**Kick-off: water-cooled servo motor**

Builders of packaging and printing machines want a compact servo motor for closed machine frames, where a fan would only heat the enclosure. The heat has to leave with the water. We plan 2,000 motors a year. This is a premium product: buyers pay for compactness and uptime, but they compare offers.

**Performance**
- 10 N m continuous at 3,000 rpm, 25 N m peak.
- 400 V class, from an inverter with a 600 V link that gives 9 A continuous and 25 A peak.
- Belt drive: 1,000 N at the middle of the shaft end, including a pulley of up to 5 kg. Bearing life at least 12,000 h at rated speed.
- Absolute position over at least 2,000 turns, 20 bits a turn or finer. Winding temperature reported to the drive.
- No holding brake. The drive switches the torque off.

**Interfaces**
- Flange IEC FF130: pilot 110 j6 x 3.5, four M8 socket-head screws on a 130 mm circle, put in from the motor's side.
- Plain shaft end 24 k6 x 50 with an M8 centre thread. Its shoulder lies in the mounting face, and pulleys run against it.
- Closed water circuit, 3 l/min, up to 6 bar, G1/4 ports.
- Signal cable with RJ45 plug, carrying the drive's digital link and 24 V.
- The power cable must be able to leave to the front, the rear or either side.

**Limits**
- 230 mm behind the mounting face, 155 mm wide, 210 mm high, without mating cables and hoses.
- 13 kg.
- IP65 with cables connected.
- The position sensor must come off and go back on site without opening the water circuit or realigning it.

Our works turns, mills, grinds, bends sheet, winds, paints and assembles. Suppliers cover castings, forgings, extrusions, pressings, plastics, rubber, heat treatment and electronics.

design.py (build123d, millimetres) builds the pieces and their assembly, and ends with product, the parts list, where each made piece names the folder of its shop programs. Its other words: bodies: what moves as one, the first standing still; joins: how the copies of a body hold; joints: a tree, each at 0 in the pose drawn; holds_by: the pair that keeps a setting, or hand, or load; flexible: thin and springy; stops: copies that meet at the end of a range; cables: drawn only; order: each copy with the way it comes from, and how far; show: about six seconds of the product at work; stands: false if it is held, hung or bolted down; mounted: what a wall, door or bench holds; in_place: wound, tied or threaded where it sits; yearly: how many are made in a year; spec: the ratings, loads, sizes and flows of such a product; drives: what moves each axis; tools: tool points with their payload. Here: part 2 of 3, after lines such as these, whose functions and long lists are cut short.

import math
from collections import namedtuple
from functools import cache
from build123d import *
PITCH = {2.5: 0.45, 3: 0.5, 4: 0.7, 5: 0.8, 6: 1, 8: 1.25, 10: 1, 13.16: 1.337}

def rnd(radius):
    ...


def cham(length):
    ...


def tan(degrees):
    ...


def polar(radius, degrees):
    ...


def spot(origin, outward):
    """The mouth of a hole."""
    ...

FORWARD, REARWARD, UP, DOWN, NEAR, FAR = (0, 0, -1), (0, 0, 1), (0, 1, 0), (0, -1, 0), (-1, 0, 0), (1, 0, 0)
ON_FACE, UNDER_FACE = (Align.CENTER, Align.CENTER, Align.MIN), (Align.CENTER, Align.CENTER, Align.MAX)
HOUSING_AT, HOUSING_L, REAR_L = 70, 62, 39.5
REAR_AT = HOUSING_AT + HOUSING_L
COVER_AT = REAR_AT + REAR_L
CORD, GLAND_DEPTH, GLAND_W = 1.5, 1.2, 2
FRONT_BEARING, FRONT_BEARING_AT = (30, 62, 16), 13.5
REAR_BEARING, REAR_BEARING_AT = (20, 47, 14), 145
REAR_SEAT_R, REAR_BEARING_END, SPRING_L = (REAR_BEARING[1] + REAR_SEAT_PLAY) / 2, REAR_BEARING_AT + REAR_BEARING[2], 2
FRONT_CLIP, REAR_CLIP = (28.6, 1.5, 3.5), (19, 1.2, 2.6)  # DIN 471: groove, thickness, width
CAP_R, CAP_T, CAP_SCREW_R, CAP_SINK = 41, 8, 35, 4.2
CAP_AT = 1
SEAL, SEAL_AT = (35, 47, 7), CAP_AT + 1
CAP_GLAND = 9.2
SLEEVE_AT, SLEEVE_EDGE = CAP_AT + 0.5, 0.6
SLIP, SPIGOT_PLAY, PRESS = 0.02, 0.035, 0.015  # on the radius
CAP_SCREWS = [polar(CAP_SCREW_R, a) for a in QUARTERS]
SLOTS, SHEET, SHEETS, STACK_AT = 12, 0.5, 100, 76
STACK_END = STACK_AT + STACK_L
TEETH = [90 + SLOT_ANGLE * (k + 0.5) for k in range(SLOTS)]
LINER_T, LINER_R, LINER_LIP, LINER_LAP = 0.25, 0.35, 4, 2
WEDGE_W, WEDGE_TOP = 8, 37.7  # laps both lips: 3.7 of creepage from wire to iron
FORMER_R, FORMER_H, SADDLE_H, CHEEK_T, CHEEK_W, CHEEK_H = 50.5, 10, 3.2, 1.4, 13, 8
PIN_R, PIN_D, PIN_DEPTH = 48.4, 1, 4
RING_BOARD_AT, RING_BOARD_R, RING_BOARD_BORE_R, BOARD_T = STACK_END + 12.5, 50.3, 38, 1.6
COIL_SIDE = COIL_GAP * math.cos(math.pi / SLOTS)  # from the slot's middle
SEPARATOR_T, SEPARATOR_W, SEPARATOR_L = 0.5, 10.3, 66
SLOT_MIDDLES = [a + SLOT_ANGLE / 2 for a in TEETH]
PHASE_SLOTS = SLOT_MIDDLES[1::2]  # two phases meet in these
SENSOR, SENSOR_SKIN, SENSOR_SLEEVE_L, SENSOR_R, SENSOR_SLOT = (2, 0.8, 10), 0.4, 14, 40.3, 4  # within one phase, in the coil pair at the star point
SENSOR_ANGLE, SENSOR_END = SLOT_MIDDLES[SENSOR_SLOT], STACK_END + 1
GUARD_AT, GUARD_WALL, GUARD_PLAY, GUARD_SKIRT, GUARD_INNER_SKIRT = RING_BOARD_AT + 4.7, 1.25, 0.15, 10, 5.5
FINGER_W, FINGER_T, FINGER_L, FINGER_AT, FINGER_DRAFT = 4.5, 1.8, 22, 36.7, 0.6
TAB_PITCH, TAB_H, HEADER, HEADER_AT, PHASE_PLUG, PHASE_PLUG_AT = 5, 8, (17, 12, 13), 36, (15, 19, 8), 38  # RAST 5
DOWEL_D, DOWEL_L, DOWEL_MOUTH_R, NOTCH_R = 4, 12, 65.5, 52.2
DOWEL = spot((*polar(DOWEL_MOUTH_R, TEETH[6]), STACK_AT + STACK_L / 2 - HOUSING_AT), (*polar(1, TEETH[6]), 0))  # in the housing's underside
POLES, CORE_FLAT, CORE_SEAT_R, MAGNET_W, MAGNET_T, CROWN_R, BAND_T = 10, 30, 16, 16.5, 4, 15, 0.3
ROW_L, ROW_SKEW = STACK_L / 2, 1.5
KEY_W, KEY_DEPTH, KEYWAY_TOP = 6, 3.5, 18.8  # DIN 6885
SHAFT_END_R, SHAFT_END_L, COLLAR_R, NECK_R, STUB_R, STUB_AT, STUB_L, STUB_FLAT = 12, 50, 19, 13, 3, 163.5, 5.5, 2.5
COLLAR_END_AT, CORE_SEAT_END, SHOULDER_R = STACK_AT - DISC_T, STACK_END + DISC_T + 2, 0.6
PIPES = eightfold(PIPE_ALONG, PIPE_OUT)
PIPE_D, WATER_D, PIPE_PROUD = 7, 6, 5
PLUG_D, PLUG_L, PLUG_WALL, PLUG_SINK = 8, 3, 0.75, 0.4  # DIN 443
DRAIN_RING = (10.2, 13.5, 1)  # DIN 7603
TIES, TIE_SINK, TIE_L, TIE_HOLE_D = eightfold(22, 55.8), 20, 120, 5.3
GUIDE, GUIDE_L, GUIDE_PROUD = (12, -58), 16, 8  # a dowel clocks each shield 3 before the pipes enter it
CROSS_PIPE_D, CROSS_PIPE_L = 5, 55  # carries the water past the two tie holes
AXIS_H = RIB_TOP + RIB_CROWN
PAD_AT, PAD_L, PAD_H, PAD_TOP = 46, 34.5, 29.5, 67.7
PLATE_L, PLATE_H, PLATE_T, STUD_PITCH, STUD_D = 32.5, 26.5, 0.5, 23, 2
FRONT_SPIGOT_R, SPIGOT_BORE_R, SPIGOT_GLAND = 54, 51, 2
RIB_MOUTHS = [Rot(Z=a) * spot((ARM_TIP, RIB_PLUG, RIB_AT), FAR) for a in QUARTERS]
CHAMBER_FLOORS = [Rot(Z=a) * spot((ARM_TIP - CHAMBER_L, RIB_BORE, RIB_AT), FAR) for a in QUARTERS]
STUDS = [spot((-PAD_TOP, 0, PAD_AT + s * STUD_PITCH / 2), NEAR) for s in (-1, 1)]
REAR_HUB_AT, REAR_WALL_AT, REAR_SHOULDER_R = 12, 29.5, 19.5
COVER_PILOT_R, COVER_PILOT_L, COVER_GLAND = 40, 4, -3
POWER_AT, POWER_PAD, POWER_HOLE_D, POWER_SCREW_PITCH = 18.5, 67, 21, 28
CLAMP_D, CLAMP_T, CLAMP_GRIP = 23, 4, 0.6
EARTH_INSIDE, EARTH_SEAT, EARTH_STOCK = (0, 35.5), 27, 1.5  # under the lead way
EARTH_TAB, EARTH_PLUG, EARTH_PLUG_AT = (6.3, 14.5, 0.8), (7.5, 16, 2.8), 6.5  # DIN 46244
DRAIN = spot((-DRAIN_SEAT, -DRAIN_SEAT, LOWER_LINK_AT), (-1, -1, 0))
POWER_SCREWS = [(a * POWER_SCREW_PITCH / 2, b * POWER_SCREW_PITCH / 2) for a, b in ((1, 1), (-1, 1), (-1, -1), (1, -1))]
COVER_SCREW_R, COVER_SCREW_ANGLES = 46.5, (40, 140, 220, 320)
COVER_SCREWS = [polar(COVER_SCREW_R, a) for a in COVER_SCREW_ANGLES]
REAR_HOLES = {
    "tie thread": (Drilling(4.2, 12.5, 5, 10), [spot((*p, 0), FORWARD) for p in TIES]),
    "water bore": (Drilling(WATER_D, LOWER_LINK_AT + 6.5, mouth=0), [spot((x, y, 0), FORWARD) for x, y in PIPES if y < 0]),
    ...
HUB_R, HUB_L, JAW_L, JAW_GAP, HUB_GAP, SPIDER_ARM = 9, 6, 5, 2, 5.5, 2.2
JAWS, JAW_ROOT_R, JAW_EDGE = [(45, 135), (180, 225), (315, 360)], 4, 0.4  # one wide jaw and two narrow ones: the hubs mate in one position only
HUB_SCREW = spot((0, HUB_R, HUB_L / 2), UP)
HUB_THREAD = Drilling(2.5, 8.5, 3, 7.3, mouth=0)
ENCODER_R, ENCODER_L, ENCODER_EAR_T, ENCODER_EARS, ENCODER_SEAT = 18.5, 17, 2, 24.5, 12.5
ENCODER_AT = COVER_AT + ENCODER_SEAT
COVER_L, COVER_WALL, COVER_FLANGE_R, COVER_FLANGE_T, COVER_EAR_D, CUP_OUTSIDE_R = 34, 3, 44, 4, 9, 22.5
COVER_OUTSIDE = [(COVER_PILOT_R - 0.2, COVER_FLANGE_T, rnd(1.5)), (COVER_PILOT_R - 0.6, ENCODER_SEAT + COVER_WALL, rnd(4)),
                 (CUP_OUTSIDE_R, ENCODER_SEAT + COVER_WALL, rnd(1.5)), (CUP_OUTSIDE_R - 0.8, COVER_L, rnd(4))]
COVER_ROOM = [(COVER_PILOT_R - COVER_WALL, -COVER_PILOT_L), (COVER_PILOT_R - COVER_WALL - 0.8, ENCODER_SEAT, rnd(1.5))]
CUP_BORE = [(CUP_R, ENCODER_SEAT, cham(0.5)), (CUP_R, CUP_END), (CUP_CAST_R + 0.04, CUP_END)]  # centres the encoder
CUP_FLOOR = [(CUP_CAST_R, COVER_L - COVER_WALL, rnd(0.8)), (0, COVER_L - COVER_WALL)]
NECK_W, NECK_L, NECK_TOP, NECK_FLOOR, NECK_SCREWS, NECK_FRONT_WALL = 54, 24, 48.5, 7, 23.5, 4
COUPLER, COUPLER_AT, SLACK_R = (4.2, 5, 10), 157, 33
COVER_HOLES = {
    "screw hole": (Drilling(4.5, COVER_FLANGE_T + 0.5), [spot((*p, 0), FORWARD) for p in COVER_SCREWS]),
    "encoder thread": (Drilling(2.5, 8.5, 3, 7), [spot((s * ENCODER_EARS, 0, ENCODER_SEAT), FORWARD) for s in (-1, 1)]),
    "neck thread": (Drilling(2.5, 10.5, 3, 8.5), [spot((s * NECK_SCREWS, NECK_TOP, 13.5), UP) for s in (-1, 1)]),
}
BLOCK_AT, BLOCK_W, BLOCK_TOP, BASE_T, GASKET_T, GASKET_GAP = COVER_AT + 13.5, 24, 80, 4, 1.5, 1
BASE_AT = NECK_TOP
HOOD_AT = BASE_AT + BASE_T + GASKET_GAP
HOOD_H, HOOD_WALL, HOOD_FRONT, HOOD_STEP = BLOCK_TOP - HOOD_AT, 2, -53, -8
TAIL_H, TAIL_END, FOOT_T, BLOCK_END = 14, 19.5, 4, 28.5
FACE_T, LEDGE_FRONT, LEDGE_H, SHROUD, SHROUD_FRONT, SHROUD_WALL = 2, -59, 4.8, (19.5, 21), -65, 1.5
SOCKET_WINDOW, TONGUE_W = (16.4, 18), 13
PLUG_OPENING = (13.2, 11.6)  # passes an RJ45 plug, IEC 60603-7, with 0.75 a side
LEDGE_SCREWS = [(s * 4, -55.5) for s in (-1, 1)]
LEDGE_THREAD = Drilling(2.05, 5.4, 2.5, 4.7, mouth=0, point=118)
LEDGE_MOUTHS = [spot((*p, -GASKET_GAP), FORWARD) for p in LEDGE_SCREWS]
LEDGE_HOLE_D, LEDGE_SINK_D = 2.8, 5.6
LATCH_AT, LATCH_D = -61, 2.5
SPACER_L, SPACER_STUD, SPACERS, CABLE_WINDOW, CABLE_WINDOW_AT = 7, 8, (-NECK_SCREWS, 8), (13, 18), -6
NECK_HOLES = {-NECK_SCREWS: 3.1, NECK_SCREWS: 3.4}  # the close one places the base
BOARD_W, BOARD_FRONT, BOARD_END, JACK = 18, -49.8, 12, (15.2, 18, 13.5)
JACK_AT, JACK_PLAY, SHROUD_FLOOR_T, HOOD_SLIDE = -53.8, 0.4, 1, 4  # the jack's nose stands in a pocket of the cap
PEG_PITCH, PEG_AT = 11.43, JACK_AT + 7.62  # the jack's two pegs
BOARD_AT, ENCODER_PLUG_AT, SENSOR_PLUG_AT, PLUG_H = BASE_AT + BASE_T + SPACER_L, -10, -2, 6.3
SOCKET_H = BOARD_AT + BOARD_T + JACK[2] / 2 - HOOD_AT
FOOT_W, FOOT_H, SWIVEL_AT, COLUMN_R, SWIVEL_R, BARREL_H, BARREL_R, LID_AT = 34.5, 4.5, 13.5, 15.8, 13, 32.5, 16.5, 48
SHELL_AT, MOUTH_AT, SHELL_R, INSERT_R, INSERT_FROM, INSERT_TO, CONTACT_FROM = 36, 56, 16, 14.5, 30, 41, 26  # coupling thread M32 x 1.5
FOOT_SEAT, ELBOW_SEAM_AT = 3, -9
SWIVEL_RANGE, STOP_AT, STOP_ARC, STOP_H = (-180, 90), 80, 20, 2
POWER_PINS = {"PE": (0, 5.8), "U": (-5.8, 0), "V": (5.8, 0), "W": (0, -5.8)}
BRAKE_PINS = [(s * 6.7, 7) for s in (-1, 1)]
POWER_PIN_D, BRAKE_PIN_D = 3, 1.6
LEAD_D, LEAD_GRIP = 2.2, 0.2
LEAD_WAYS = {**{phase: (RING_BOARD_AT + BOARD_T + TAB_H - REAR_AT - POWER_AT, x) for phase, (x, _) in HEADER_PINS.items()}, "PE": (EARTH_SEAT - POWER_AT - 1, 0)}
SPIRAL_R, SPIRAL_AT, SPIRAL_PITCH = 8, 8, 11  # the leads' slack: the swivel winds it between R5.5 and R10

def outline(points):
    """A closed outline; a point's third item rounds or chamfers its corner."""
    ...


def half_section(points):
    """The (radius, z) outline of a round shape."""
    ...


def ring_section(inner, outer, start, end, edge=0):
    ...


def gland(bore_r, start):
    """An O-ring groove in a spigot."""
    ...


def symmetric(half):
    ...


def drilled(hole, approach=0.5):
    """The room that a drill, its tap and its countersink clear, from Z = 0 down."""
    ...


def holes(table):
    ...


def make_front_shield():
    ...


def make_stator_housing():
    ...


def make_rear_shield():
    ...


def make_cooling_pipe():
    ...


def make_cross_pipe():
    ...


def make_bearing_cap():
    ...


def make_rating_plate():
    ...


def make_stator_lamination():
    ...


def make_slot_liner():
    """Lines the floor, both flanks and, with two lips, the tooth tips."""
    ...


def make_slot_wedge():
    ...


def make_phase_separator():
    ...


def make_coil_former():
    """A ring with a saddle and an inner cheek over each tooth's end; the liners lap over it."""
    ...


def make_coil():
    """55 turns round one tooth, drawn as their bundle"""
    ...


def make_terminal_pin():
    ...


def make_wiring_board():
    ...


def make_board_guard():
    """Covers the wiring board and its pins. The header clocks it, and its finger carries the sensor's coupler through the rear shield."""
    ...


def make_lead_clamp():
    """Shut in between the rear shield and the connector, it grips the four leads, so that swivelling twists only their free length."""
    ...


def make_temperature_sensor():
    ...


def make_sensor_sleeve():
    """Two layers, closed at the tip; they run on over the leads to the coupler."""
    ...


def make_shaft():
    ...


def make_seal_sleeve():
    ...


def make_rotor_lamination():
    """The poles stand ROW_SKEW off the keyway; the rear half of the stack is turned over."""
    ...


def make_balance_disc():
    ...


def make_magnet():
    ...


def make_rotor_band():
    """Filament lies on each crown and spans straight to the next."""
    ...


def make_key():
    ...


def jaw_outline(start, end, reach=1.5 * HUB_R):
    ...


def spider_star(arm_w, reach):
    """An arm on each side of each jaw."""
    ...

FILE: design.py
def make_coupling_hub():
    with BuildPart() as jaws:
        for jaw in JAWS:
            extrude(Plane.XY.offset(HUB_L) * outline(jaw_outline(*jaw)), JAW_L)
        chamfer(jaws.edges().group_by(Axis.Z)[-1], JAW_EDGE)
        revolve(ring_section(JAW_ROOT_R, HUB_R, 0, 2 * HUB_L), Axis.Z, mode=Mode.INTERSECT)
    with BuildPart() as hub:
        revolve(half_section([(STUB_R, 0, cham(0.5)), (HUB_R, 0, cham(0.3)), (HUB_R, HUB_L), (STUB_R, HUB_L)]), Axis.Z)
        add(jaws.part)
        add(HUB_SCREW * drilled(HUB_THREAD), mode=Mode.SUBTRACT)
    return hub.part


def make_coupling_spider():
    with BuildPart() as spider:
        # drafted, then tapered to lead it between the shaft hub's jaws
        loft([Pos(Z=z) * spider_star(SPIDER_ARM - 2 * inset, HUB_R - 0.3 - inset) for z, inset in ((0, 0), (JAW_L - 1, 0.05), (JAW_L, 0.5))], ruled=True)
    return spider.part


# ---- Encoder module

def cover_outside(stock=0):
    """The cover's skin, without its pilot; stock lies on the two joint faces."""
    with BuildPart() as cover:
        with BuildSketch(Plane.XY.offset(-stock)) as flange:
            Circle(COVER_FLANGE_R)
            for angle in COVER_SCREW_ANGLES[:2]:
                SlotCenterToCenter(2 * COVER_SCREW_R, COVER_EAR_D, rotation=angle)
            fillet([v for v in flange.vertices() if abs(v.Y) > 1 and math.hypot(v.X, v.Y) < COVER_FLANGE_R + 0.5], 2)
        extrude(amount=COVER_FLANGE_T + stock)
        draft(cover.faces().filter_by(Plane.XY, reverse=True), Plane.XY, 3)
        revolve(half_section([(0, 1), (COVER_PILOT_R + 2, 1), (COVER_PILOT_R + 2, COVER_FLANGE_T), *COVER_OUTSIDE, (0, COVER_L)]), Axis.Z)
        with BuildSketch(Plane.XY.offset(-stock)):
            with Locations((0, 1 - stock * tan(1))):
                RectangleRounded(NECK_W + 1 + 2 * stock * tan(1), NECK_TOP + 4, 2, align=(Align.CENTER, Align.MIN))
        extrude(amount=NECK_L + stock, taper=1)
        split(bisect_by=Plane((0, NECK_TOP + stock, 0), z_dir=DOWN))
        with BuildSketch(Plane.XY.offset(ENCODER_SEAT)):
            with GridLocations(2 * ENCODER_EARS, 0, 2, 1):
                Circle(3.6)
        extrude(amount=11, taper=2)
    return cover.part


@cache
def neck_room():
    """The wiring chamber, between the two screw bosses."""
    end, side, boss = NECK_W / 2 - COVER_WALL + 0.3, NECK_L / 2 - COVER_WALL + 0.5, BLOCK_AT - COVER_AT - NECK_L / 2
    half = [(end, NECK_FRONT_WALL - NECK_L / 2, rnd(2.3)), (end, boss - 3.5, rnd(2.3)), (NECK_SCREWS - 3.8, boss - 3.5, rnd(1)), (NECK_SCREWS - 3.8, side, rnd(2.3))]
    with BuildPart() as room:
        extrude(Plane((0, NECK_TOP + 1, NECK_L / 2), x_dir=FAR, z_dir=DOWN) * outline(symmetric(half)), NECK_TOP + 1 - NECK_FLOOR, taper=1.5)
    return room.part


def make_encoder_cover():
    with BuildPart() as cover:
        add(cover_outside())
        revolve(half_section([(0, -COVER_PILOT_L), (COVER_PILOT_R - SLIP, -COVER_PILOT_L, cham(0.3)), (COVER_PILOT_R - SLIP, 0), (0, 0)]), Axis.Z)
        revolve(half_section([(0, -COVER_PILOT_L), *COVER_ROOM, *CUP_BORE, *CUP_FLOOR]), Axis.Z, mode=Mode.SUBTRACT)
        revolve(gland(COVER_PILOT_R, COVER_GLAND), Axis.Z, mode=Mode.SUBTRACT)
        add(neck_room(), mode=Mode.SUBTRACT)
        add(holes(COVER_HOLES), mode=Mode.SUBTRACT)
    return cover.part


def block_outline(front, end, left=-BLOCK_W / 2, right=BLOCK_W / 2, radius=1):
    return [(left, front, rnd(radius)), (right, front, rnd(radius)), (right, end, rnd(radius)), (left, end, rnd(radius))]


def make_socket_base():
    with BuildPart() as base:
        extrude(outline(block_outline(LEDGE_FRONT, BLOCK_END)), BASE_T)
        with BuildSketch():
            with Locations((0, CABLE_WINDOW_AT)):
                RectangleRounded(*CABLE_WINDOW, 3)
        extrude(amount=BASE_T, mode=Mode.SUBTRACT)
        for y, d in NECK_HOLES.items():
            with Locations((0, y)):
                Hole(d / 2)
        with Locations(*[spot((*p, 0), FORWARD) for p in LEDGE_SCREWS]):
            CounterSinkHole(LEDGE_HOLE_D / 2, LEDGE_SINK_D / 2, counter_sink_angle=90)
        with Locations((0, SPACERS[1])):
            Hole(1.5)
    return base.part


HOOD_GASKET = block_outline(HOOD_FRONT, TAIL_END)
HOOD_GASKET_WINDOW = block_outline(BOARD_FRONT, TAIL_END - 3.5, -8.8, 8.8, 2)


def make_hood_gasket():
    with BuildPart() as gasket:
        extrude(outline(HOOD_GASKET), GASKET_T)
        extrude(outline(HOOD_GASKET_WINDOW), GASKET_T, mode=Mode.SUBTRACT)
    return gasket.part


@cache
def hood_form(wall, draft, front, radius):
    """A tall box over the jack and a low one over the circuit, with rounded edges."""
    with BuildPart() as form:
        for start, end, height in ((front, HOOD_STEP, HOOD_H), (HOOD_STEP - 10, TAIL_END, TAIL_H)):
            with BuildSketch():
                with Locations((0, start)):
                    Rectangle(BLOCK_W - 2 * wall, end - wall - start, align=(Align.CENTER, Align.MIN))
            extrude(amount=height - wall, taper=draft)
        fillet([e for e in form.edges() if e.center().Z > 1], radius)
    return form.part


def hood_room():
    return hood_form(HOOD_WALL, 2.5, HOOD_FRONT + HOOD_WALL, 1)


def socket_plane(y):
    """Across the socket, looking out of it."""
    return Plane((0, y, SOCKET_H), x_dir=(1, 0, 0), z_dir=(0, -1, 0))


@cache
def hood_window():
    with BuildPart() as window:
        with BuildSketch(socket_plane(HOOD_FRONT)):
            RectangleRounded(*SOCKET_WINDOW, 1)
        extrude(amount=-2 * HOOD_WALL, taper=3)
    return window.part


def hood_skin():
    with BuildPart() as hood:
        add(hood_form(0, 1, HOOD_FRONT - 3, 1.2))
        split(bisect_by=Plane((0, HOOD_FRONT, 0), z_dir=(0, 1, 0)))
        extrude(outline(block_outline(TAIL_END - 4, BLOCK_END, -9, 9, 2)), FOOT_T, taper=3)
        extrude(outline(block_outline(TAIL_END + 0.5, BLOCK_END, -9, 9, 2)), -GASKET_GAP, taper=3)  # stands on the base and sets the gasket's squeeze
    return hood.part


def make_socket_hood():
    with BuildPart() as hood:
        add(hood_skin())
        add([hood_room(), hood_window()], mode=Mode.SUBTRACT)
        with Locations((0, NECK_SCREWS)):
            Hole(1.7)
    return hood.part


@cache
def jack_pocket():
    with BuildPart() as pocket:
        with BuildSketch(socket_plane(HOOD_FRONT - FACE_T + SHROUD_FLOOR_T)):
            RectangleRounded(JACK[0] + 2 * JACK_PLAY, JACK[2] + 2 * JACK_PLAY, 0.8)
        extrude(amount=SHROUD_FLOOR_T - FACE_T - HOOD_WALL, taper=-3)
    return pocket.part


def cap_casting():
    with BuildPart() as cap:
        face = outline(symmetric([(BLOCK_W / 2, -GASKET_GAP), (BLOCK_W / 2 - HOOD_H * tan(1), HOOD_H, rnd(1.2))]))
        extrude(Plane.XZ.offset(-HOOD_FRONT) * face, FACE_T)
        with BuildSketch(Plane.XZ.offset(FACE_T - HOOD_FRONT)):
            with Locations((0, -GASKET_GAP)):
                Rectangle(BLOCK_W - 0.4, LEDGE_H + GASKET_GAP, align=(Align.CENTER, Align.MIN))
        extrude(amount=HOOD_FRONT - FACE_T - LEDGE_FRONT, taper=1)
        with BuildSketch(socket_plane(HOOD_FRONT - FACE_T)):
            RectangleRounded(*SHROUD, 6)
        extrude(amount=HOOD_FRONT - FACE_T - SHROUD_FRONT, taper=1.5)
        with BuildSketch(socket_plane(HOOD_FRONT)):  # a tongue above and below the jack
            RectangleRounded(TONGUE_W, SOCKET_WINDOW[1] - 0.1, 0.8)
        extrude(amount=-HOOD_WALL, taper=3)
        with BuildSketch(socket_plane(SHROUD_FRONT)):
            RectangleRounded(SHROUD[0] - 2 * SHROUD_WALL, SHROUD[1] - 2 * SHROUD_WALL - 1, 6 - SHROUD_WALL)
        extrude(amount=SHROUD_FRONT - HOOD_FRONT + FACE_T, taper=3, mode=Mode.SUBTRACT)
        with BuildSketch(socket_plane(HOOD_FRONT - FACE_T)):
            RectangleRounded(PLUG_OPENING[0] + 0.2, PLUG_OPENING[1] + 0.2, 1.2)
        extrude(amount=-FACE_T, taper=5, mode=Mode.SUBTRACT)
        add(jack_pocket(), mode=Mode.SUBTRACT)
    return cap.part


def make_socket_cap():
    with BuildPart() as cap:
        add(cap_casting())
        with Locations(spot((0, LATCH_AT, SOCKET_H), FAR)):  # the plug's two latches catch here
            Hole(LATCH_D / 2)
        add([mouth * drilled(LEDGE_THREAD) for mouth in LEDGE_MOUTHS], mode=Mode.SUBTRACT)
    return cap.part


BOARD_OUTLINE = block_outline(BOARD_FRONT, BOARD_END, -BOARD_W / 2, BOARD_W / 2)


def make_socket_board():
    with BuildPart() as board:
        extrude(outline(BOARD_OUTLINE), BOARD_T)
        with Locations(*[(0, y) for y in SPACERS], *[(s * PEG_PITCH / 2, PEG_AT) for s in (-1, 1)]):
            Hole(1.6)
    return board.part


# ---- Bought units

def make_signal_jack():
    with BuildPart() as jack:
        Box(*JACK, align=(Align.CENTER, Align.MIN, Align.MIN))
        with BuildSketch(Plane.XZ):  # RJ45, IEC 60603-7
            with Locations((0, 8.5)):
                Rectangle(11.9, 6.9)
            with Locations((0, 4)):
                Rectangle(6.2, 4)
        extrude(amount=-14, mode=Mode.SUBTRACT)
    return jack.part


def make_board_plug(ways):
    with BuildPart() as plug:
        Box(ways + 2, 2.9, 4.3, align=UNDER_FACE)
        Box(ways + 1, 2.4, PLUG_H, align=UNDER_FACE)
    return plug.part


def make_sensor_coupler():
    """Both halves, mated and drawn as one"""
    with BuildPart() as coupler:
        Box(*COUPLER, align=(Align.MAX, Align.CENTER, Align.MIN))
        chamfer(coupler.edges().group_by(Axis.Z)[-1], 0.5)
    return coupler.part


@cache
def make_phase_plug():
    """Z = 0 is the wiring board's face. The contacts inside are left out"""
    with BuildPart() as plug:
        with BuildSketch(Plane.XZ.offset(-PHASE_PLUG_AT)):
            with Locations((0, TAB_H)):
                RectangleRounded(PHASE_PLUG[0], PHASE_PLUG[2], 1)
            with Locations((TAB_PITCH / 2, TAB_H - PHASE_PLUG[2] / 2)):  # key
                Rectangle(1.2, 1.4)
        extrude(amount=-PHASE_PLUG[1])
    return plug.part


def make_phase_header():
    plug = make_phase_plug()
    with BuildPart() as header:
        with Locations((0, HEADER_AT)):
            Box(*HEADER, align=(Align.CENTER, Align.MIN, Align.MIN))
        add(plug, mode=Mode.SUBTRACT)
    return header.part


def make_encoder_body():
    with BuildPart() as body:
        revolve(half_section([(STUB_R + 0.05, -ENCODER_EAR_T), (ENCODER_R, -ENCODER_EAR_T), (ENCODER_R, ENCODER_L, cham(1)), (0, ENCODER_L), (0, 12), (STUB_R + 0.05, 12)]), Axis.Z)
        with BuildSketch():
            SlotCenterToCenter(2 * ENCODER_EARS, 8)
            Circle(ENCODER_R - 1, mode=Mode.SUBTRACT)
            with GridLocations(2 * ENCODER_EARS, 0, 2, 1):
                Circle(1.6, mode=Mode.SUBTRACT)
        extrude(amount=-ENCODER_EAR_T)
        with Locations((0, ENCODER_R, 3)):  # keyed plug
            Box(10, 5, 4)
    return body.part


def make_encoder_shaft():
    start = STUB_AT + HUB_L + HUB_GAP + 0.5 - ENCODER_AT
    with BuildPart() as shaft:
        revolve(half_section([(0, start), (STUB_R - 0.01, start, cham(0.3)), (STUB_R - 0.01, 11.95), (0, 11.95)]), Axis.Z)
        with Locations((0, -STUB_FLAT, start)):
            Box(2 * STUB_R, 1, STUB_L, align=(Align.CENTER, Align.MAX, Align.MIN), mode=Mode.SUBTRACT)
    return shaft.part


def make_connector_foot():
    with BuildPart() as foot:
        with BuildSketch():
            RectangleRounded(FOOT_W, FOOT_W, 3)
        extrude(amount=FOOT_H)
        fillet(foot.edges().group_by(Axis.Z)[-1], 0.5)
        with BuildSketch(Plane.XY.offset(1)):
            Circle(COLUMN_R + 0.4)
        extrude(amount=SWIVEL_AT - 1)
        with Locations((0, 0, FOOT_H)), PolarLocations(COLUMN_R, 4, 20):  # lugs on the neck
            Box(2.6, 3, SWIVEL_AT - FOOT_H - 1, align=ON_FACE)
        with Locations(*[(*p, FOOT_SEAT) for p in POWER_SCREWS]):
            Cylinder(2.9, SWIVEL_AT, align=ON_FACE, mode=Mode.SUBTRACT)
            Hole(1.6)
        revolve(half_section([(0, 0), (POWER_HOLE_D / 2, 0), (POWER_HOLE_D / 2, FOOT_H), (SWIVEL_R + 0.03, FOOT_H), (SWIVEL_R + 0.03, SWIVEL_AT), (0, SWIVEL_AT)]),
                Axis.Z, mode=Mode.SUBTRACT)
        revolve(ring_section(11.75, 11.75 + GLAND_W, 0, GLAND_DEPTH), Axis.Z, mode=Mode.SUBTRACT)
        revolve(Rot(Z=STOP_AT) * ring_section(SWIVEL_R - 1.5, SWIVEL_R + 1, FOOT_H, FOOT_H + STOP_H), Axis.Z, STOP_ARC)
    return foot.part


BARREL = Plane((0, 0, BARREL_H), x_dir=(1, 0, 0), z_dir=(0, -1, 0))


def make_connector_elbow():
    barrel_axis = Axis(BARREL.origin, BARREL.z_dir)
    with BuildPart() as elbow:
        revolve(half_section([(0, FOOT_H + STOP_H + 0.1), (SWIVEL_R, FOOT_H + STOP_H + 0.1), (SWIVEL_R, SWIVEL_AT + 0.05), (COLUMN_R + 0.9, SWIVEL_AT + 0.05, cham(0.5)),
                              (COLUMN_R + 0.9, SWIVEL_AT + 2.5, cham(0.5)), (COLUMN_R, SWIVEL_AT + 2.5), (COLUMN_R, LID_AT), (0, LID_AT)]), Axis.Z)
        with BuildSketch(Plane.XY.offset(SWIVEL_AT + 2.5)):  # seams of the back cover
            with Locations(*[(s * math.sqrt(COLUMN_R ** 2 - ELBOW_SEAM_AT ** 2), -ELBOW_SEAM_AT) for s in (-1, 1)]):
                Circle(0.35)
        extrude(amount=LID_AT, mode=Mode.SUBTRACT)
        revolve(BARREL * half_section([(0, 0), (COLUMN_R - 0.6, 0), (COLUMN_R - 0.2, 11), (BARREL_R + 0.3, 12), (BARREL_R + 0.3, 14), (BARREL_R - 0.4, 15), (BARREL_R, SHELL_AT - 3),
                                       (BARREL_R + 1.7, SHELL_AT - 3, cham(0.6)), (BARREL_R + 1.7, SHELL_AT, cham(0.6)), (0, SHELL_AT)]), barrel_axis)
        with BuildSketch(Plane.XY.offset(LID_AT - 1)) as lid:
            Circle(COLUMN_R + 0.3)
            with Locations((0, -16)):
                RectangleRounded(12, 30, 2)
        extrude(amount=3.5)
        fillet(elbow.faces().filter_by(Plane.XY).sort_by(Axis.Z)[-1].edges(), 1.4)
        with Locations((0, 9, LID_AT + 2.5)):  # lid screw
            Cone(3.4, 2.6, 1.8, align=ON_FACE)
        with BuildSketch(Plane.YZ):  # grip pads
            with Locations((-22, BARREL_H)):
                RectangleRounded(5, 11, 1.5)
        extrude(amount=BARREL_R + 0.4, both=True)
        with BuildSketch(Plane.YZ):
            with Locations((-21, BARREL_H - 9.5), (-21, BARREL_H + 9.5)):
                Circle(2)
        extrude(amount=BARREL_R - 1.2, both=True)
        Cylinder(SWIVEL_R - 1.5, LID_AT - 3, align=ON_FACE, mode=Mode.SUBTRACT)
        revolve(BARREL * half_section([(0, 0), (12, 0), (12, INSERT_FROM), (INSERT_R, INSERT_FROM), (INSERT_R, SHELL_AT), (0, SHELL_AT)]), barrel_axis, mode=Mode.SUBTRACT)
        back, forth = SWIVEL_RANGE  # the tooth that meets the foot's stop
        revolve(Rot(Z=STOP_AT + STOP_ARC - back) * ring_section(SWIVEL_R - 1.5, SWIVEL_R, FOOT_H + 0.1, FOOT_H + STOP_H + 0.1), Axis.Z, 360 - STOP_ARC - forth + back)
    return elbow.part


def make_connector_shell():
    """The bright sleeve with its seal groove and coupling thread."""
    ridges = [p for k in range(6) for p in ((SHELL_R - 0.4, SHELL_AT + 10 + 1.5 * k), (SHELL_R, SHELL_AT + 10.5 + 1.5 * k), (SHELL_R, SHELL_AT + 11 + 1.5 * k))]
    with BuildPart() as shell:
        revolve(half_section([(INSERT_R, SHELL_AT), (SHELL_R + 0.6, SHELL_AT), (SHELL_R + 0.6, SHELL_AT + 5), (SHELL_R - 0.6, SHELL_AT + 5), (SHELL_R - 0.6, SHELL_AT + 7),
                              (SHELL_R + 0.2, SHELL_AT + 7), (SHELL_R + 0.2, SHELL_AT + 9), *ridges, (INSERT_R + 0.6, MOUTH_AT), (INSERT_R, MOUTH_AT)]), Axis.Z)
    return shell.part


def make_connector_insert():
    with BuildPart() as insert:
        revolve(half_section([(0, INSERT_FROM), (INSERT_R, INSERT_FROM), (INSERT_R, MOUTH_AT), (INSERT_R + 0.6, MOUTH_AT), (INSERT_R + 0.6, MOUTH_AT + 0.6),
                              (INSERT_R - 1.2, MOUTH_AT + 0.6, cham(0.6)), (INSERT_R - 1.2, INSERT_TO), (0, INSERT_TO)]), Axis.Z)
        with Locations((0, INSERT_R - 1.6, INSERT_TO)):  # polarising key
            Box(2.5, 2, 11, align=ON_FACE)
        with Locations(*POWER_PINS.values()):
            Hole(POWER_PIN_D / 2, MOUTH_AT)
        with Locations(*BRAKE_PINS):
            Hole(BRAKE_PIN_D / 2, MOUTH_AT)
    return insert.part


def make_contact(d):
    with BuildPart() as contact:
        revolve(half_section([(0, CONTACT_FROM), (d / 2, CONTACT_FROM), (d / 2, MOUTH_AT - 4, rnd(0.4 * d)), (0, MOUTH_AT - 4)]), Axis.Z)
    return contact.part


# ---- Standard parts

def make_cap_screw(d, length):
    head, key = {2.5: (4.5, 2), 3: (5.5, 2.5), 4: (7, 3), 5: (8.5, 4)}[d]  # ISO 4762
    with BuildPart() as screw:
        revolve(half_section([(0, -length), (d / 2, -length, cham(0.12 * d)), (d / 2, 0), (head / 2, 0), (head / 2, d, cham(0.1 * d)), (0, d)]), Axis.Z)
        with BuildSketch(Plane.XY.offset(d)):
            RegularPolygon(key / 2, 6, major_radius=False)
        extrude(amount=-0.55 * d, mode=Mode.SUBTRACT)
    return screw.part


def make_set_screw(d=3, length=6):
    with BuildPart() as screw:
        revolve(half_section([(0, -length), (d / 2, -length, cham(0.12 * d)), (d / 2, 0), (0, 0)]), Axis.Z)
        with BuildSketch():
            RegularPolygon(d / 4, 6, major_radius=False)
        extrude(amount=-2.3, mode=Mode.SUBTRACT)
    return screw.part


def make_countersunk_screw(d=2.5, length=8):
    head = 2.24 * d  # ISO 10642
    with BuildPart() as screw:
        revolve(half_section([(0, -length), (d / 2, -length, cham(0.1 * d)), (d / 2, (d - head) / 2), (head / 2, 0), (0, 0)]), Axis.Z)
        with BuildSketch():
            RegularPolygon(0.3 * d, 6, major_radius=False)
        extrude(amount=-0.5 * d, mode=Mode.SUBTRACT)
    return screw.part


def make_spacer():
    with BuildPart() as spacer:
        with BuildSketch():
            RegularPolygon(2.75, 6, major_radius=False)
        extrude(amount=SPACER_L)
        Cylinder(1.5, SPACER_STUD, align=UNDER_FACE)
        with Locations((0, 0, SPACER_L)):
            Hole(1.5, 5.5)
    return spacer.part


def make_dowel(length):
    with BuildPart() as dowel:
        Cylinder(DOWEL_D / 2, length, align=ON_FACE)
        chamfer(dowel.edges().filter_by(GeomType.CIRCLE), 0.4)
    return dowel.part


def make_washer(bore, outside, thickness):
    with BuildPart() as washer:
        revolve(ring_section(bore / 2, outside / 2, 0, thickness), Axis.Z)
    return washer.part


def make_drive_stud():
    with BuildPart() as stud:
        revolve(half_section([(0, -4), (STUD_D / 2, -4, cham(0.3)), (STUD_D / 2, 0), (1.75, 0), (1.75, 1.3, rnd(1.2)), (0, 1.3)]), Axis.Z)
    return stud.part


def make_sealing_plug():
    """A drawn cup, 0.2 over its hole as sold; its wall yields as it is driven in with sealant. Drawn as fitted"""
    r = PLUG_D / 2 + 0.008
    with BuildPart() as plug:
        revolve(half_section([(0, -PLUG_L), (r, -PLUG_L, rnd(0.9)), (r, 0), (r - PLUG_WALL, 0), (r - PLUG_WALL, PLUG_WALL - PLUG_L, rnd(0.3)), (0, PLUG_WALL - PLUG_L)]), Axis.Z)
    return plug.part


def make_drain_plug():
    with BuildPart() as plug:
        revolve(half_section([(0, -8), (5, -8, cham(0.6)), (5, 0), (7, 0), (7, 3, cham(0.6)), (0, 3)]), Axis.Z)
        with BuildSketch(Plane.XY.offset(3)):
            RegularPolygon(2.5, 6, major_radius=False)
        extrude(amount=-5, mode=Mode.SUBTRACT)
    return plug.part


def make_o_ring(bore):
    """Stretched onto its groove, with the cord as sold."""
    with BuildPart() as ring:
        Torus((bore + CORD) / 2, CORD / 2)
    return ring.part


def make_bearing_ring(sizes, outer):
    """The balls are drawn as one with the outer ring; they run in the inner ring's groove"""
    bore, outside, width = sizes
    race, pitch_r, ball_r = bore / 2 + 0.16 * (outside - bore), (bore + outside) / 4, 0.13 * (outside - bore)
    with BuildPart() as ring:
        revolve(ring_section(race + 0.03, outside / 2, 0, width, 0.5) if outer else ring_section(bore / 2, race, 0, width, 0.6), Axis.Z)
        with Locations((0, 0, width / 2)):
            Torus(pitch_r, ball_r - 0.03 * outer, mode=Mode.ADD if outer else Mode.SUBTRACT)
    return ring.part


def make_circlip(sizes):
    groove, thickness, width = sizes
    with BuildPart() as clip:
        with BuildSketch():
            with Locations((0, -0.2 * width)):
                Circle(groove / 2 + 0.8 * width)
            with Locations((0, groove / 2 + 0.6 * width)):
                RectangleRounded(3.4 * width, 1.6 * width, 1.5)
                Rectangle(0.6 * width, 3 * width, mode=Mode.SUBTRACT)
                with GridLocations(2 * width, 0, 2, 1):
                    Circle(0.9, mode=Mode.SUBTRACT)
            Circle(groove / 2, mode=Mode.SUBTRACT)
        extrude(amount=thickness)
    return clip.part


def make_shaft_seal():
    bore, outside, width = SEAL
    r, rim = bore / 2, outside / 2 + 0.1
    with BuildPart() as seal:
        revolve(half_section([(r + 0.1, 0), (r + 1.8, 0), (r + 2.2, 0.5), (r + 3, 0.5), (r + 3.4, 0), (rim, 0, cham(0.4)), (rim, width, cham(0.6)), (rim - 1.6, width), (rim - 1.6, 2),
                              (r + 2.2, 2), (r + 2.2, 6), (r + 0.8, 6), (r - 0.2, 5), (r + 0.8, 1.5)]), Axis.Z)
    return seal.part

def make_wave_spring(thickness=0.5, waves=4, preload=0.2):
    """A split ring that clings in the seat. As fitted, drawn a tenth into the bearing and a tenth into the shield."""
    swing = (SPRING_L + preload - thickness) / 2
    with BuildLine() as rims:
        for r in (REAR_SHOULDER_R + 0.5, REAR_SEAT_R):
            Spline([(*polar(r, a), swing * (1 + math.cos(math.radians(waves * a))) - preload / 2) for a in range(48, 403, 6)])
    with BuildPart() as spring:
        add(Solid.extrude(Face.make_surface_from_curves(*rims.edges()), (0, 0, thickness)))
    return spring.part


def make_earth_tab():
    with BuildPart() as tab:
        with BuildSketch():
            Circle(4)
            Rectangle(*EARTH_TAB[:2], align=(Align.CENTER, Align.MIN))
            Circle(2.15, mode=Mode.SUBTRACT)
        extrude(amount=EARTH_TAB[2])
    return tab.part


def make_earth_receptacle():
    with BuildPart() as receptacle:
        with Locations((0, 0, -0.4)):
            Box(*EARTH_PLUG, align=(Align.CENTER, Align.MIN, Align.MIN))
        Box(EARTH_TAB[0], EARTH_TAB[1] - EARTH_PLUG_AT, EARTH_TAB[2], align=(Align.CENTER, Align.MIN, Align.MIN), mode=Mode.SUBTRACT)
    return receptacle.part


# ---- Places

def at(station, angle=0, flipped=False):
    """On the shaft's line."""
    return Plane.YZ.location * Pos(0, AXIS_H, station) * Rot(Z=angle) * Rot(Y=180 * flipped)


def on_block(height, x=0, y=0):
    return Location((BLOCK_AT + x, y, AXIS_H + height))


def point(place, *xyz):
    return [round(v, 2) for v in (place * Pos(*xyz)).position]


POWER = Location((REAR_AT + POWER_AT, 0, AXIS_H + POWER_PAD))
MOUTH = POWER * BARREL.location
LUG = at(REAR_AT + EARTH_SEAT) * Pos(*EARTH_INSIDE) * Rot(Y=180)
PLATE = at(0) * Plane((-PAD_TOP, 0, PAD_AT), x_dir=REARWARD, z_dir=NEAR).location
RIB_PLUGS, LINK_PLUGS = [at(0) * m for m in RIB_MOUTHS], [at(REAR_AT) * m for m in REAR_HOLES["plug seat"][1]]
ROWS = [(STACK_AT, ROW_SKEW), (STACK_AT + ROW_L, -ROW_SKEW)]
ENCODER_HUB = at(STUB_AT + 2 * HUB_L + HUB_GAP, 180, flipped=True)
SET_SCREW = spot((0, STUB_FLAT + 6, HUB_L / 2), UP)
SENSOR_PLACE = at(SENSOR_END - SENSOR_SLEEVE_L, SENSOR_ANGLE) * Pos(SENSOR_R, COIL_SIDE - SENSOR[1] / 2 - SENSOR_SKIN)
SENSOR_COUPLER = at(GUARD_AT, SENSOR_ANGLE) * Pos(FINGER_AT) * Rot(Y=FINGER_DRAFT) * Pos(Z=COUPLER_AT - GUARD_AT)
SQUEEZE = (GASKET_T - GASKET_GAP) / 2

if __name__ == "__main__":
    stator_sheet, rotor_sheet, liner, former, coil, pin = make_stator_lamination(), make_rotor_lamination(), make_slot_liner(), make_coil_former(), make_coil(), make_terminal_pin()
    magnet, band, disc, hub, pipe, pipe_ring = make_magnet(), make_rotor_band(), make_balance_disc(), make_coupling_hub(), make_cooling_pipe(), make_o_ring(PIPE_D)
    sealing_plug, cross_pipe, guide, wedge, separator = make_sealing_plug(), make_cross_pipe(), make_dowel(GUIDE_L), make_slot_wedge(), make_phase_separator()
    tie, m4x12, m3x8, m3x6 = (make_cap_screw(*size) for size in ((5, TIE_L), (4, 12), (3, 8), (3, 6)))
    set_screw, countersunk, spacer, stud, power_pin, brake_pin = make_set_screw(), make_countersunk_screw(), make_spacer(), make_drive_stud(), make_contact(POWER_PIN_D), make_contact(BRAKE_PIN_D)
    assembly = Compound(children=[
        at(0) * make_front_shield(),  # Front shield-1
        at(HOUSING_AT) * make_stator_housing(),  # Stator housing-1
        at(REAR_AT) * make_rear_shield(),  # Rear shield-1
        *[at(TIE_SINK) * spot((*p, 0), FORWARD) * tie for p in TIES],  # Tie screw
        at(HOUSING_AT + SPIGOT_GLAND + GLAND_W / 2) * make_o_ring(105.3),  # Front O-ring-1
        at(REAR_AT - SPIGOT_GLAND - GLAND_W / 2) * make_o_ring(107.3),  # Rear O-ring-1
        *[at(HOUSING_AT - PIPE_PROUD) * Pos(*p) * pipe for p in PIPES],  # Cooling pipe
        *[at(station) * Pos(*p) * pipe_ring for station in (HOUSING_AT - CORD, REAR_AT + CORD) for p in PIPES],  # Pipe O-ring
        *[at(0) * place * Pos(Z=-CROSS_PIPE_L) * cross_pipe for place in CHAMBER_FLOORS],  # Cross pipe
        *[at(station) * Pos(*GUIDE) * guide for station in (HOUSING_AT - GUIDE_PROUD, REAR_AT + GUIDE_PROUD - GUIDE_L)],  # Shield dowel
        *[place * Pos(Z=-PLUG_SINK) * sealing_plug for place in RIB_PLUGS + LINK_PLUGS],  # Sealing plug
        at(REAR_AT) * DRAIN * make_washer(*DRAIN_RING),  # Drain washer-1
        at(REAR_AT) * DRAIN * Pos(Z=DRAIN_RING[2]) * make_drain_plug(),  # Drain plug-1
        PLATE * make_rating_plate(),  # Rating plate-1
        *[at(0) * place * Pos(Z=PLATE_T) * stud for place in STUDS],  # Drive stud
        at(CAP_AT) * make_bearing_cap(),  # Bearing cap-1
        at(CAP_AT + CAP_GLAND + GLAND_W / 2) * make_o_ring(59.3),  # Cap O-ring-1
        at(SEAL_AT) * make_shaft_seal(),  # Shaft seal-1
        *[at(CAP_AT + CAP_SINK) * spot((*p, 0), FORWARD) * m4x12 for p in CAP_SCREWS],  # Cap screw
        at(FRONT_BEARING_AT) * make_bearing_ring(FRONT_BEARING, outer=True),  # Front bearing outer ring-1
        at(FRONT_BEARING_AT) * make_bearing_ring(FRONT_BEARING, outer=False),  # Front bearing inner ring-1
        at(REAR_BEARING_AT) * make_bearing_ring(REAR_BEARING, outer=True),  # Rear bearing outer ring-1
        at(REAR_BEARING_AT) * make_bearing_ring(REAR_BEARING, outer=False),  # Rear bearing inner ring-1
        at(REAR_BEARING_END) * make_wave_spring(),  # Wave spring-1
        *[at(STACK_AT + k * SHEET, TEETH[0]) * stator_sheet for k in range(SHEETS)],  # Stator lamination
        *[at(STACK_AT - LINER_LAP, a) * liner for a in TEETH],  # Slot liner
        *[at(station, TEETH[0], station == STACK_AT) * former for station in (STACK_AT, STACK_END)],  # Coil former
        *[at(STACK_AT + ROW_L, a) * coil for a in TEETH],  # Stator coil
        *[at(STACK_END + FORMER_H, a) * Pos(PIN_R) * pin for a in TEETH],  # Terminal pin
        at(HOUSING_AT) * DOWEL * Pos(Z=NOTCH_R - DOWEL_MOUTH_R) * make_dowel(DOWEL_L),  # Stator dowel-1
        at(RING_BOARD_AT) * make_wiring_board(),  # Wiring board-1
        at(RING_BOARD_AT + BOARD_T) * make_phase_header(),  # Phase header-1
        at(RING_BOARD_AT + BOARD_T) * make_phase_plug(),  # Phase plug-1
        at(GUARD_AT) * make_board_guard(),  # Board guard-1
        *[at(STACK_AT - LINER_LAP, a) * wedge for a in SLOT_MIDDLES],  # Slot wedge
        *[at(STACK_AT + ROW_L, a) * Pos(WEDGE_TOP + SEPARATOR_W / 2, COIL_SIDE) * Rot(X=90) * separator for a in PHASE_SLOTS],  # Phase separator
        SENSOR_PLACE * make_temperature_sensor(),  # Temperature sensor-1
        SENSOR_PLACE * make_sensor_sleeve(),  # Sensor sleeve-1
        at(0) * make_shaft(),  # Shaft-1
        at(SLEEVE_AT) * make_seal_sleeve(),  # Seal sleeve-1
        at(FRONT_BEARING_AT - FRONT_CLIP[1]) * make_circlip(FRONT_CLIP),  # Front circlip-1
        at(REAR_BEARING_END) * make_circlip(REAR_CLIP),  # Rear circlip-1
        at(STACK_AT + ROW_L) * Pos(0, CORE_SEAT_R - KEY_DEPTH) * make_key(),  # Rotor key-1
        *[at(station) * disc for station in (COLLAR_END_AT, STACK_END)],  # Balance disc
        *[at(STACK_AT + (k + (k >= SHEETS / 2)) * SHEET, flipped=k >= SHEETS / 2) * rotor_sheet for k in range(SHEETS)],  # Rotor lamination
        *[at(station, skew + 360 / POLES * k) * magnet for station, skew in ROWS for k in range(POLES)],  # Rotor magnet
        *[at(station, skew) * band for station, skew in ROWS],  # Rotor band
        *[place * hub for place in (at(STUB_AT), ENCODER_HUB)],  # Coupling hub
        *[place * SET_SCREW * set_screw for place in (at(STUB_AT), ENCODER_HUB)],  # Set screw
        at(STUB_AT + HUB_L + (HUB_GAP + JAW_L) / 2, flipped=True) * make_coupling_spider(),  # Coupling spider-1
        at(ENCODER_AT) * make_encoder_body(),  # Encoder-1
        at(ENCODER_AT) * make_encoder_shaft(),  # Encoder shaft-1
        *[at(COVER_AT - ENCODER_EAR_T) * place * m3x8 for place in COVER_HOLES["encoder thread"][1]],  # Encoder screw
        SENSOR_COUPLER * make_sensor_coupler(),  # Sensor coupler-1
        at(COVER_AT) * make_encoder_cover(),  # Encoder cover-1
        at(COVER_AT - COVER_PILOT_L / 2) * make_o_ring(77.3),  # Cover O-ring-1
        *[at(COVER_AT + COVER_FLANGE_T) * Pos(*p) * m4x12 for p in COVER_SCREWS],  # Cover screw
        on_block(BASE_AT) * make_socket_base(),  # Socket base-1
        *[on_block(BASE_AT + BASE_T, y=y) * spacer for y in SPACERS],  # Spacer
        on_block(BOARD_AT) * make_socket_board(),  # Socket board-1
        on_block(BOARD_AT + BOARD_T, y=JACK_AT) * make_signal_jack(),  # Signal jack-1
        on_block(BOARD_AT, y=ENCODER_PLUG_AT) * make_board_plug(8),  # Encoder plug-1
        on_block(BOARD_AT, y=SENSOR_PLUG_AT) * make_board_plug(2),  # Sensor plug-1
        *[on_block(BOARD_AT + BOARD_T, y=y) * m3x6 for y in SPACERS],  # Board screw
        on_block(BASE_AT + BASE_T - SQUEEZE) * make_hood_gasket(),  # Hood gasket-1
        on_block(HOOD_AT) * make_socket_hood(),  # Socket hood-1
        on_block(HOOD_AT) * make_socket_cap(),  # Socket cap-1
        on_block(HOOD_AT + FOOT_T, y=NECK_SCREWS) * make_cap_screw(3, 16),  # Hood screw-1
        *[on_block(BASE_AT, *p) * Rot(X=180) * countersunk for p in LEDGE_SCREWS],  # Ledge screw
        POWER * make_connector_foot(),  # Connector foot-1
        POWER * Pos(Z=GLAND_DEPTH / 2) * make_o_ring(24),  # Connector O-ring-1
        *[POWER * Pos(*p, FOOT_SEAT) * m3x8 for p in POWER_SCREWS],  # Connector screw
        POWER * make_connector_elbow(),  # Connector elbow-1
        MOUTH * make_connector_shell(),  # Connector shell-1
        MOUTH * make_connector_insert(),  # Connector insert-1
        *[MOUTH * Pos(*p) * power_pin for p in POWER_PINS.values()],  # Power contact
        *[MOUTH * Pos(*p) * brake_pin for p in BRAKE_PINS],  # Spare contact
        POWER * Pos(Z=-CLAMP_T) * make_lead_clamp(),  # Lead clamp-1
        LUG * make_earth_tab(),  # Earth lug-1
        LUG * Pos(0, EARTH_PLUG_AT) * make_earth_receptacle(),  # Earth receptacle-1
        LUG * Pos(Z=EARTH_TAB[2]) * make_washer(4.3, 7, 0.5),  # Earth washer-1
        LUG * Pos(Z=EARTH_TAB[2] + 0.5) * make_cap_screw(4, 8),  # Earth screw-1
    ])


# ---- Product

def copies(name, count, first=1):
    return [f"{name}-{k}" for k in range(first, first + count)]


def put(names, way, travel):
    return {"put": [names] if isinstance(names, str) else names, "from": [round(v, 4) for v in way], "travel": travel}


def out_of(place):
    return tuple(Plane(place).z_dir)


def thread(d, start, end, male=False):
    return {"male": male, "d": d, "pitch": PITCH[d], "from": start, "to": end}


def lead(d, finish, *through):
    return {"d": d, "finish": finish, "through": [list(p) for p in through]}


def power_lead(core, colour, plug_top):
    """From its plug through the lead clamp, up the column in a loose clockwise spiral, and round the elbow to its contact."""
    way, contact = LEAD_WAYS[core], POWER_PINS[core]
    sweep = 450 + 90 * ["W", "U", "V", "PE"].index(core)
    spiral = [("frame" if a < sweep / 2 else "connector", point(POWER, *polar(SPIRAL_R, sweep - a), SPIRAL_AT + SPIRAL_PITCH * a / 360),
               [*polar(1, sweep - a - 90), SPIRAL_PITCH / (2 * math.pi * SPIRAL_R)]) for a in range(90, sweep + 1, 90)]
    return lead(LEAD_D, colour, ("frame", point(POWER, *way, plug_top - POWER_PAD), TOP), ("frame", point(POWER, *way, 0), TOP), *spiral,
                ("connector", point(MOUTH, *contact, CONTACT_FROM), SIDE))


def module_lead(s, colour):
    """From the coupler to the board, with a loop along the cover's wall that lets the module be drawn off and unplugged."""
    loop = [("frame", point(at(COVER_AT + 5, a), SLACK_R + s, 0, 0), [0, *polar(1, a + 90)]) for a in (270, 315, 360, 405)]
    return lead(0.8, colour, ("frame", point(SENSOR_COUPLER, s - COUPLER[0] / 2, 0, COUPLER[2]), BACK), *loop,
                ("frame", point(on_block(41), -4, SENSOR_PLUG_AT + 4 + s, 0), [0.2, -0.4, 1]), ("frame", point(on_block(BOARD_AT - PLUG_H), s, SENSOR_PLUG_AT, 0), TOP))


def coil_end(angle, across=0):
    return point(at(STACK_END, angle), 42, across, 8.6)


FRONT, BACK, TOP, BOTTOM, SIDE = [-1, 0, 0], [1, 0, 0], [0, 0, 1], [0, 0, -1], [0, -1, 0]
SILVER, BLACK, ZINC = "#b4b6b8 paint", "#1e1e20 paint", "#7b7d80 paint"
POWER_CONNECTOR = "rotatable angled power connector M32 x 1.5, 6 pins, 630 V 30 A, IP67"
ENCODER = "absolute encoder 37 mm, 24 bit and 4096 turns, DRIVE-CLiQ link, with Pt1000 input and rating-plate memory, 24 V 1 W"
WINDING_SENSOR = "Pt1000 winding sensor in a double PVDF sleeve, reinforced insulation to IEC 61800-5-1, tested at 4 kV"
PHASE_CONNECTOR = "RAST 5 angled tab header and keyed locking plug, 3 ways, 400 V 25 A"
STATOR_SHEETS, ROTOR_SHEETS, MAGNETS = copies("Stator lamination", SHEETS), copies("Rotor lamination", SHEETS), copies("Rotor magnet", 2 * POLES)
COILS, LINERS, PINS = copies("Stator coil", SLOTS), copies("Slot liner", SLOTS), copies("Terminal pin", SLOTS)
WEDGES, SEPARATORS = copies("Slot wedge", SLOTS), copies("Phase separator", len(PHASE_SLOTS))
SWIVELLING = ["Connector elbow-1", "Connector shell-1", "Connector insert-1", *copies("Power contact", 4), *copies("Spare contact", 2)]

product = {
    "name": "Water-cooled servo motor",
    "yearly": 2000,
    "pieces": {
        "Front shield": {"folder": "front_shield", "material": "cast iron", "finish": SILVER},
        "Stator housing": {"folder": "stator_housing", "material": "aluminium 6063-T6", "finish": SILVER},
        "Rear shield": {"folder": "rear_shield", "material": "cast iron", "finish": SILVER},
        "Cooling pipe": {"folder": "cooling_pipe", "material": "stainless steel 316", "finish": "stainless steel"},
        "Cross pipe": {"folder": "cross_pipe", "material": "stainless steel 316", "finish": "stainless steel"},
        "Bearing cap": {"folder": "bearing_cap", "material": "cast iron", "finish": "cast iron"},
        "Rating plate": {"folder": "rating_plate", "material": "aluminium 5052-H32", "finish": BLACK},
        "Stator lamination": {"folder": "stator_lamination", "material": "steel DC01", "finish": "steel"},
        "Rotor lamination": {"folder": "rotor_lamination", "material": "steel DC01", "finish": "steel"},
        "Slot liner": {"folder": "slot_liner", "material": "PET", "finish": "#efe6cf plastic"},
        "Phase separator": {"folder": "phase_separator", "material": "PET", "finish": "#efe6cf plastic"},
        "Slot wedge": {"folder": "slot_wedge", "material": "PPS-GF40", "finish": "#d9c9a0 plastic"},
        "Board guard": {"folder": "board_guard", "material": "PPS-GF40", "finish": "#d9c9a0 plastic"},
        "Coil former": {"folder": "coil_former", "material": "PPS-GF40", "finish": "#d9c9a0 plastic"},
        "Wiring board": {"folder": "wiring_board", "material": "FR4", "finish": "green plastic"},
        "Lead clamp": {"folder": "lead_clamp", "material": "silicone", "finish": "#a5482f plastic"},
        "Shaft": {"folder": "shaft", "material": "steel C45", "finish": "polished steel"},
        "Seal sleeve": {"folder": "seal_sleeve", "material": "bearing steel 100Cr6", "finish": "polished steel"},
        "Balance disc": {"folder": "balance_disc", "material": "stainless steel 303", "finish": "stainless steel"},
        "Coupling hub": {"folder": "coupling_hub", "material": "aluminium 6061-T6", "finish": "aluminium"},
        "Coupling spider": {"folder": "coupling_spider", "material": "TPU", "finish": "red plastic"},
        "Encoder cover": {"folder": "encoder_cover", "material": "aluminium A380", "finish": SILVER},
        "Socket base": {"folder": "socket_base", "material": "aluminium 6061-T6", "finish": BLACK},
        "Socket hood": {"folder": "socket_hood", "material": "aluminium A380", "finish": BLACK},
        "Socket cap": {"folder": "socket_cap", "material": "aluminium A380", "finish": "aluminium"},
        "Hood gasket": {"folder": "hood_gasket", "material": "foam", "finish": "black rubber"},
        "Socket board": {"folder": "socket_board", "material": "FR4", "finish": "green plastic"},
        # wire and roving are bought; the maker winds the coils and bands in place, and the bands cure stiff
        "Stator coil": {"bought": "enamelled copper wire 0.8, class H, 55 turns", "material": "copper", "finish": "copper", "grams": 38},
        "Terminal pin": {"bought": "solder terminal pin 1 x 10, tinned", "material": "brass C260", "finish": "tin"},
        "Temperature sensor": {"bought": WINDING_SENSOR, "finish": "white plastic", "grams": 0.1},
        "Sensor sleeve": {"bought": WINDING_SENSOR, "finish": "white plastic", "grams": 0.1},
        "Phase header": {"bought": PHASE_CONNECTOR, "finish": "white plastic", "grams": 3},
        "Phase plug": {"bought": PHASE_CONNECTOR, "finish": "white plastic", "grams": 4},
        "Rotor magnet": {"bought": "NdFeB magnet N42UH, crowned, 16.5 x 4 x 25", "finish": "nickel", "grams": 10},
        "Rotor band": {"bought": "aramid roving in epoxy", "finish": "#c9a63c plastic", "grams": 2, "flexible": True},
        "Rotor key": {"bought": "parallel key DIN 6885 A 6 x 6 x 50", "material": "steel C45", "finish": "steel"},
        "Front bearing outer ring": {"bought": "ball bearing 6206-2Z, 30 x 62 x 16", "finish": "steel", "grams": 135},
        "Front bearing inner ring": {"bought": "ball bearing 6206-2Z, 30 x 62 x 16", "finish": "steel", "grams": 65},
        "Rear bearing outer ring": {"bought": "BEARING 6204"},
        "Rear bearing inner ring": {"bought": "BEARING 6204"},
        "Front circlip": {"bought": "circlip DIN 471 30 x 1.5", "material": "spring steel", "finish": "blackened steel", "flexible": True},
        "Rear circlip": {"bought": "circlip DIN 471 20 x 1.2", "material": "spring steel", "finish": "blackened steel", "flexible": True},
        "Wave spring": {"bought": "wave spring, gap type for a 47 bore, 40 x 47 x 0.5, free height 3.8, 130 N at 2", "material": "spring steel", "finish": "blackened steel", "flexible": True},
        "Shaft seal": {"bought": "radial shaft seal DIN 3760 AS 35 x 47 x 7 FKM", "material": "rubber FKM", "finish": "#5a2520 plastic"},
        "Front O-ring": {"bought": "O-ring 105 x 1.5 FKM", "material": "rubber FKM", "finish": "black rubber"},
        "Rear O-ring": {"bought": "O-ring 107 x 1.5 FKM", "material": "rubber FKM", "finish": "black rubber"},
        "Cap O-ring": {"bought": "O-ring 59 x 1.5 FKM", "material": "rubber FKM", "finish": "black rubber"},
        "Cover O-ring": {"bought": "O-ring 77 x 1.5 FKM", "material": "rubber FKM", "finish": "black rubber"},
        "Connector O-ring": {"bought": "O-ring 24 x 1.5 FKM", "material": "rubber FKM", "finish": "black rubber"},
        "Pipe O-ring": {"bought": "O-ring 7 x 1.5 EPDM", "material": "rubber EPDM", "finish": "black rubber"},
        "Sealing plug": {"bought": "cup sealing plug DIN 443, 8 mm, stainless", "material": "stainless steel 304", "finish": "stainless steel"},
        "Drain washer": {"bought": "sealing washer DIN 7603 A 10 x 13.5 x 1", "material": "copper", "finish": "tin"},
        "Drain plug": {"bought": "screw plug DIN 908 M10x1, stainless", "material": "stainless steel 316", "finish": "stainless steel",
                       "threads": [thread(10, [0, 0, 0], [0, 0, -8], male=True)]},
        "Drive stud": {"bought": "round-head grooved pin ISO 8746 2 x 4", "material": "stainless steel 303", "finish": "stainless steel"},
        "Encoder": {"bought": ENCODER, "finish": "aluminium", "grams": 75},
        "Encoder shaft": {"bought": ENCODER, "finish": "steel", "grams": 4.5},
        "Signal jack": {"bought": "RJ45 jack 8P8C for circuit boards", "finish": "black plastic", "grams": 4},
        "Encoder plug": {"bought": "JST SH header and plug, 8 ways", "finish": "white plastic", "grams": 0.4},
        "Sensor plug": {"bought": "JST SH header and plug, 2 ways", "finish": "white plastic", "grams": 0.2},
        "Sensor coupler": {"bought": "Molex PicoBlade wire-to-wire connector pair, 2 ways", "finish": "white plastic", "grams": 0.2},
        "Spacer": {"bought": "hexagon spacer M3 x 7, male and female", "material": "brass C360", "finish": "nickel",
                   "threads": [thread(3, [0, 0, 0], [0, 0, -SPACER_STUD], male=True), thread(3, [0, 0, SPACER_L], [0, 0, SPACER_L - 5.5])]},
        "Connector foot": {"bought": POWER_CONNECTOR, "material": "zinc", "finish": ZINC, "grams": 40},
        "Connector elbow": {"bought": POWER_CONNECTOR, "material": "zinc", "finish": ZINC, "grams": 140},
        "Connector shell": {"bought": POWER_CONNECTOR, "material": "brass C360", "finish": "nickel", "grams": 25},
        "Connector insert": {"bought": POWER_CONNECTOR, "material": "PA6-GF30 V0", "finish": "#a3222a plastic", "grams": 12},
        "Power contact": {"bought": POWER_CONNECTOR, "material": "brass C360", "finish": "gold", "grams": 1.5},
        "Spare contact": {"bought": POWER_CONNECTOR, "material": "brass C360", "finish": "gold", "grams": 0.5},
        "Earth lug": {"bought": "screw-on earth tab terminal M4, 6.3 x 0.8", "material": "brass C260", "finish": "tin"},
        "Earth receptacle": {"bought": "self-locking receptacle terminal 6.3 x 0.8, 1.5 mm2", "material": "phosphor bronze", "finish": "tin", "grams": 1},
        "Earth washer": {"bought": "serrated safety washer S4, 4.3 x 7 x 0.5", "material": "spring steel", "finish": "zinc steel"},
        "Stator dowel": {"bought": f"ISO2338 {DOWEL_D}x{DOWEL_L}"},
        "Shield dowel": {"bought": f"ISO2338 {DOWEL_D}x{GUIDE_L}"},
        # every screw but the earth screw has a locking patch, which the standard's names leave out
        "Tie screw": {"bought": f"ISO4762 M5x{TIE_L}"},
        "Cap screw": {"bought": "ISO4762 M4x12", "finish": "zinc steel"},
        "Cover screw": {"bought": "ISO4762 M4x12", "finish": "zinc steel"},
        "Earth screw": {"bought": "ISO4762 M4x8"},
        "Connector screw": {"bought": "ISO4762 M3x8", "finish": "zinc steel"},
        "Encoder screw": {"bought": "ISO4762 M3x8"},
        "Board screw": {"bought": "ISO4762 M3x6"},
        "Hood screw": {"bought": "ISO4762 M3x16", "finish": "zinc steel"},
        "Ledge screw": {"bought": "ISO10642 M2.5x8", "finish": "zinc steel"},
        "Set screw": {"bought": "ISO4026 M3x6"},
    },
    "bodies": {
        "frame": ["Front shield-1"],
        "rotor": ["Shaft-1", "Seal sleeve-1", "Front circlip-1", "Rear circlip-1", "Front bearing inner ring-1", "Rear bearing inner ring-1", "Rotor key-1",
                  *copies("Balance disc", 2), *ROTOR_SHEETS, *MAGNETS, *copies("Rotor band", 2), *copies("Coupling hub", 2), *copies("Set screw", 2),
                  "Coupling spider-1", "Encoder shaft-1"],
        "connector": SWIVELLING,
    },
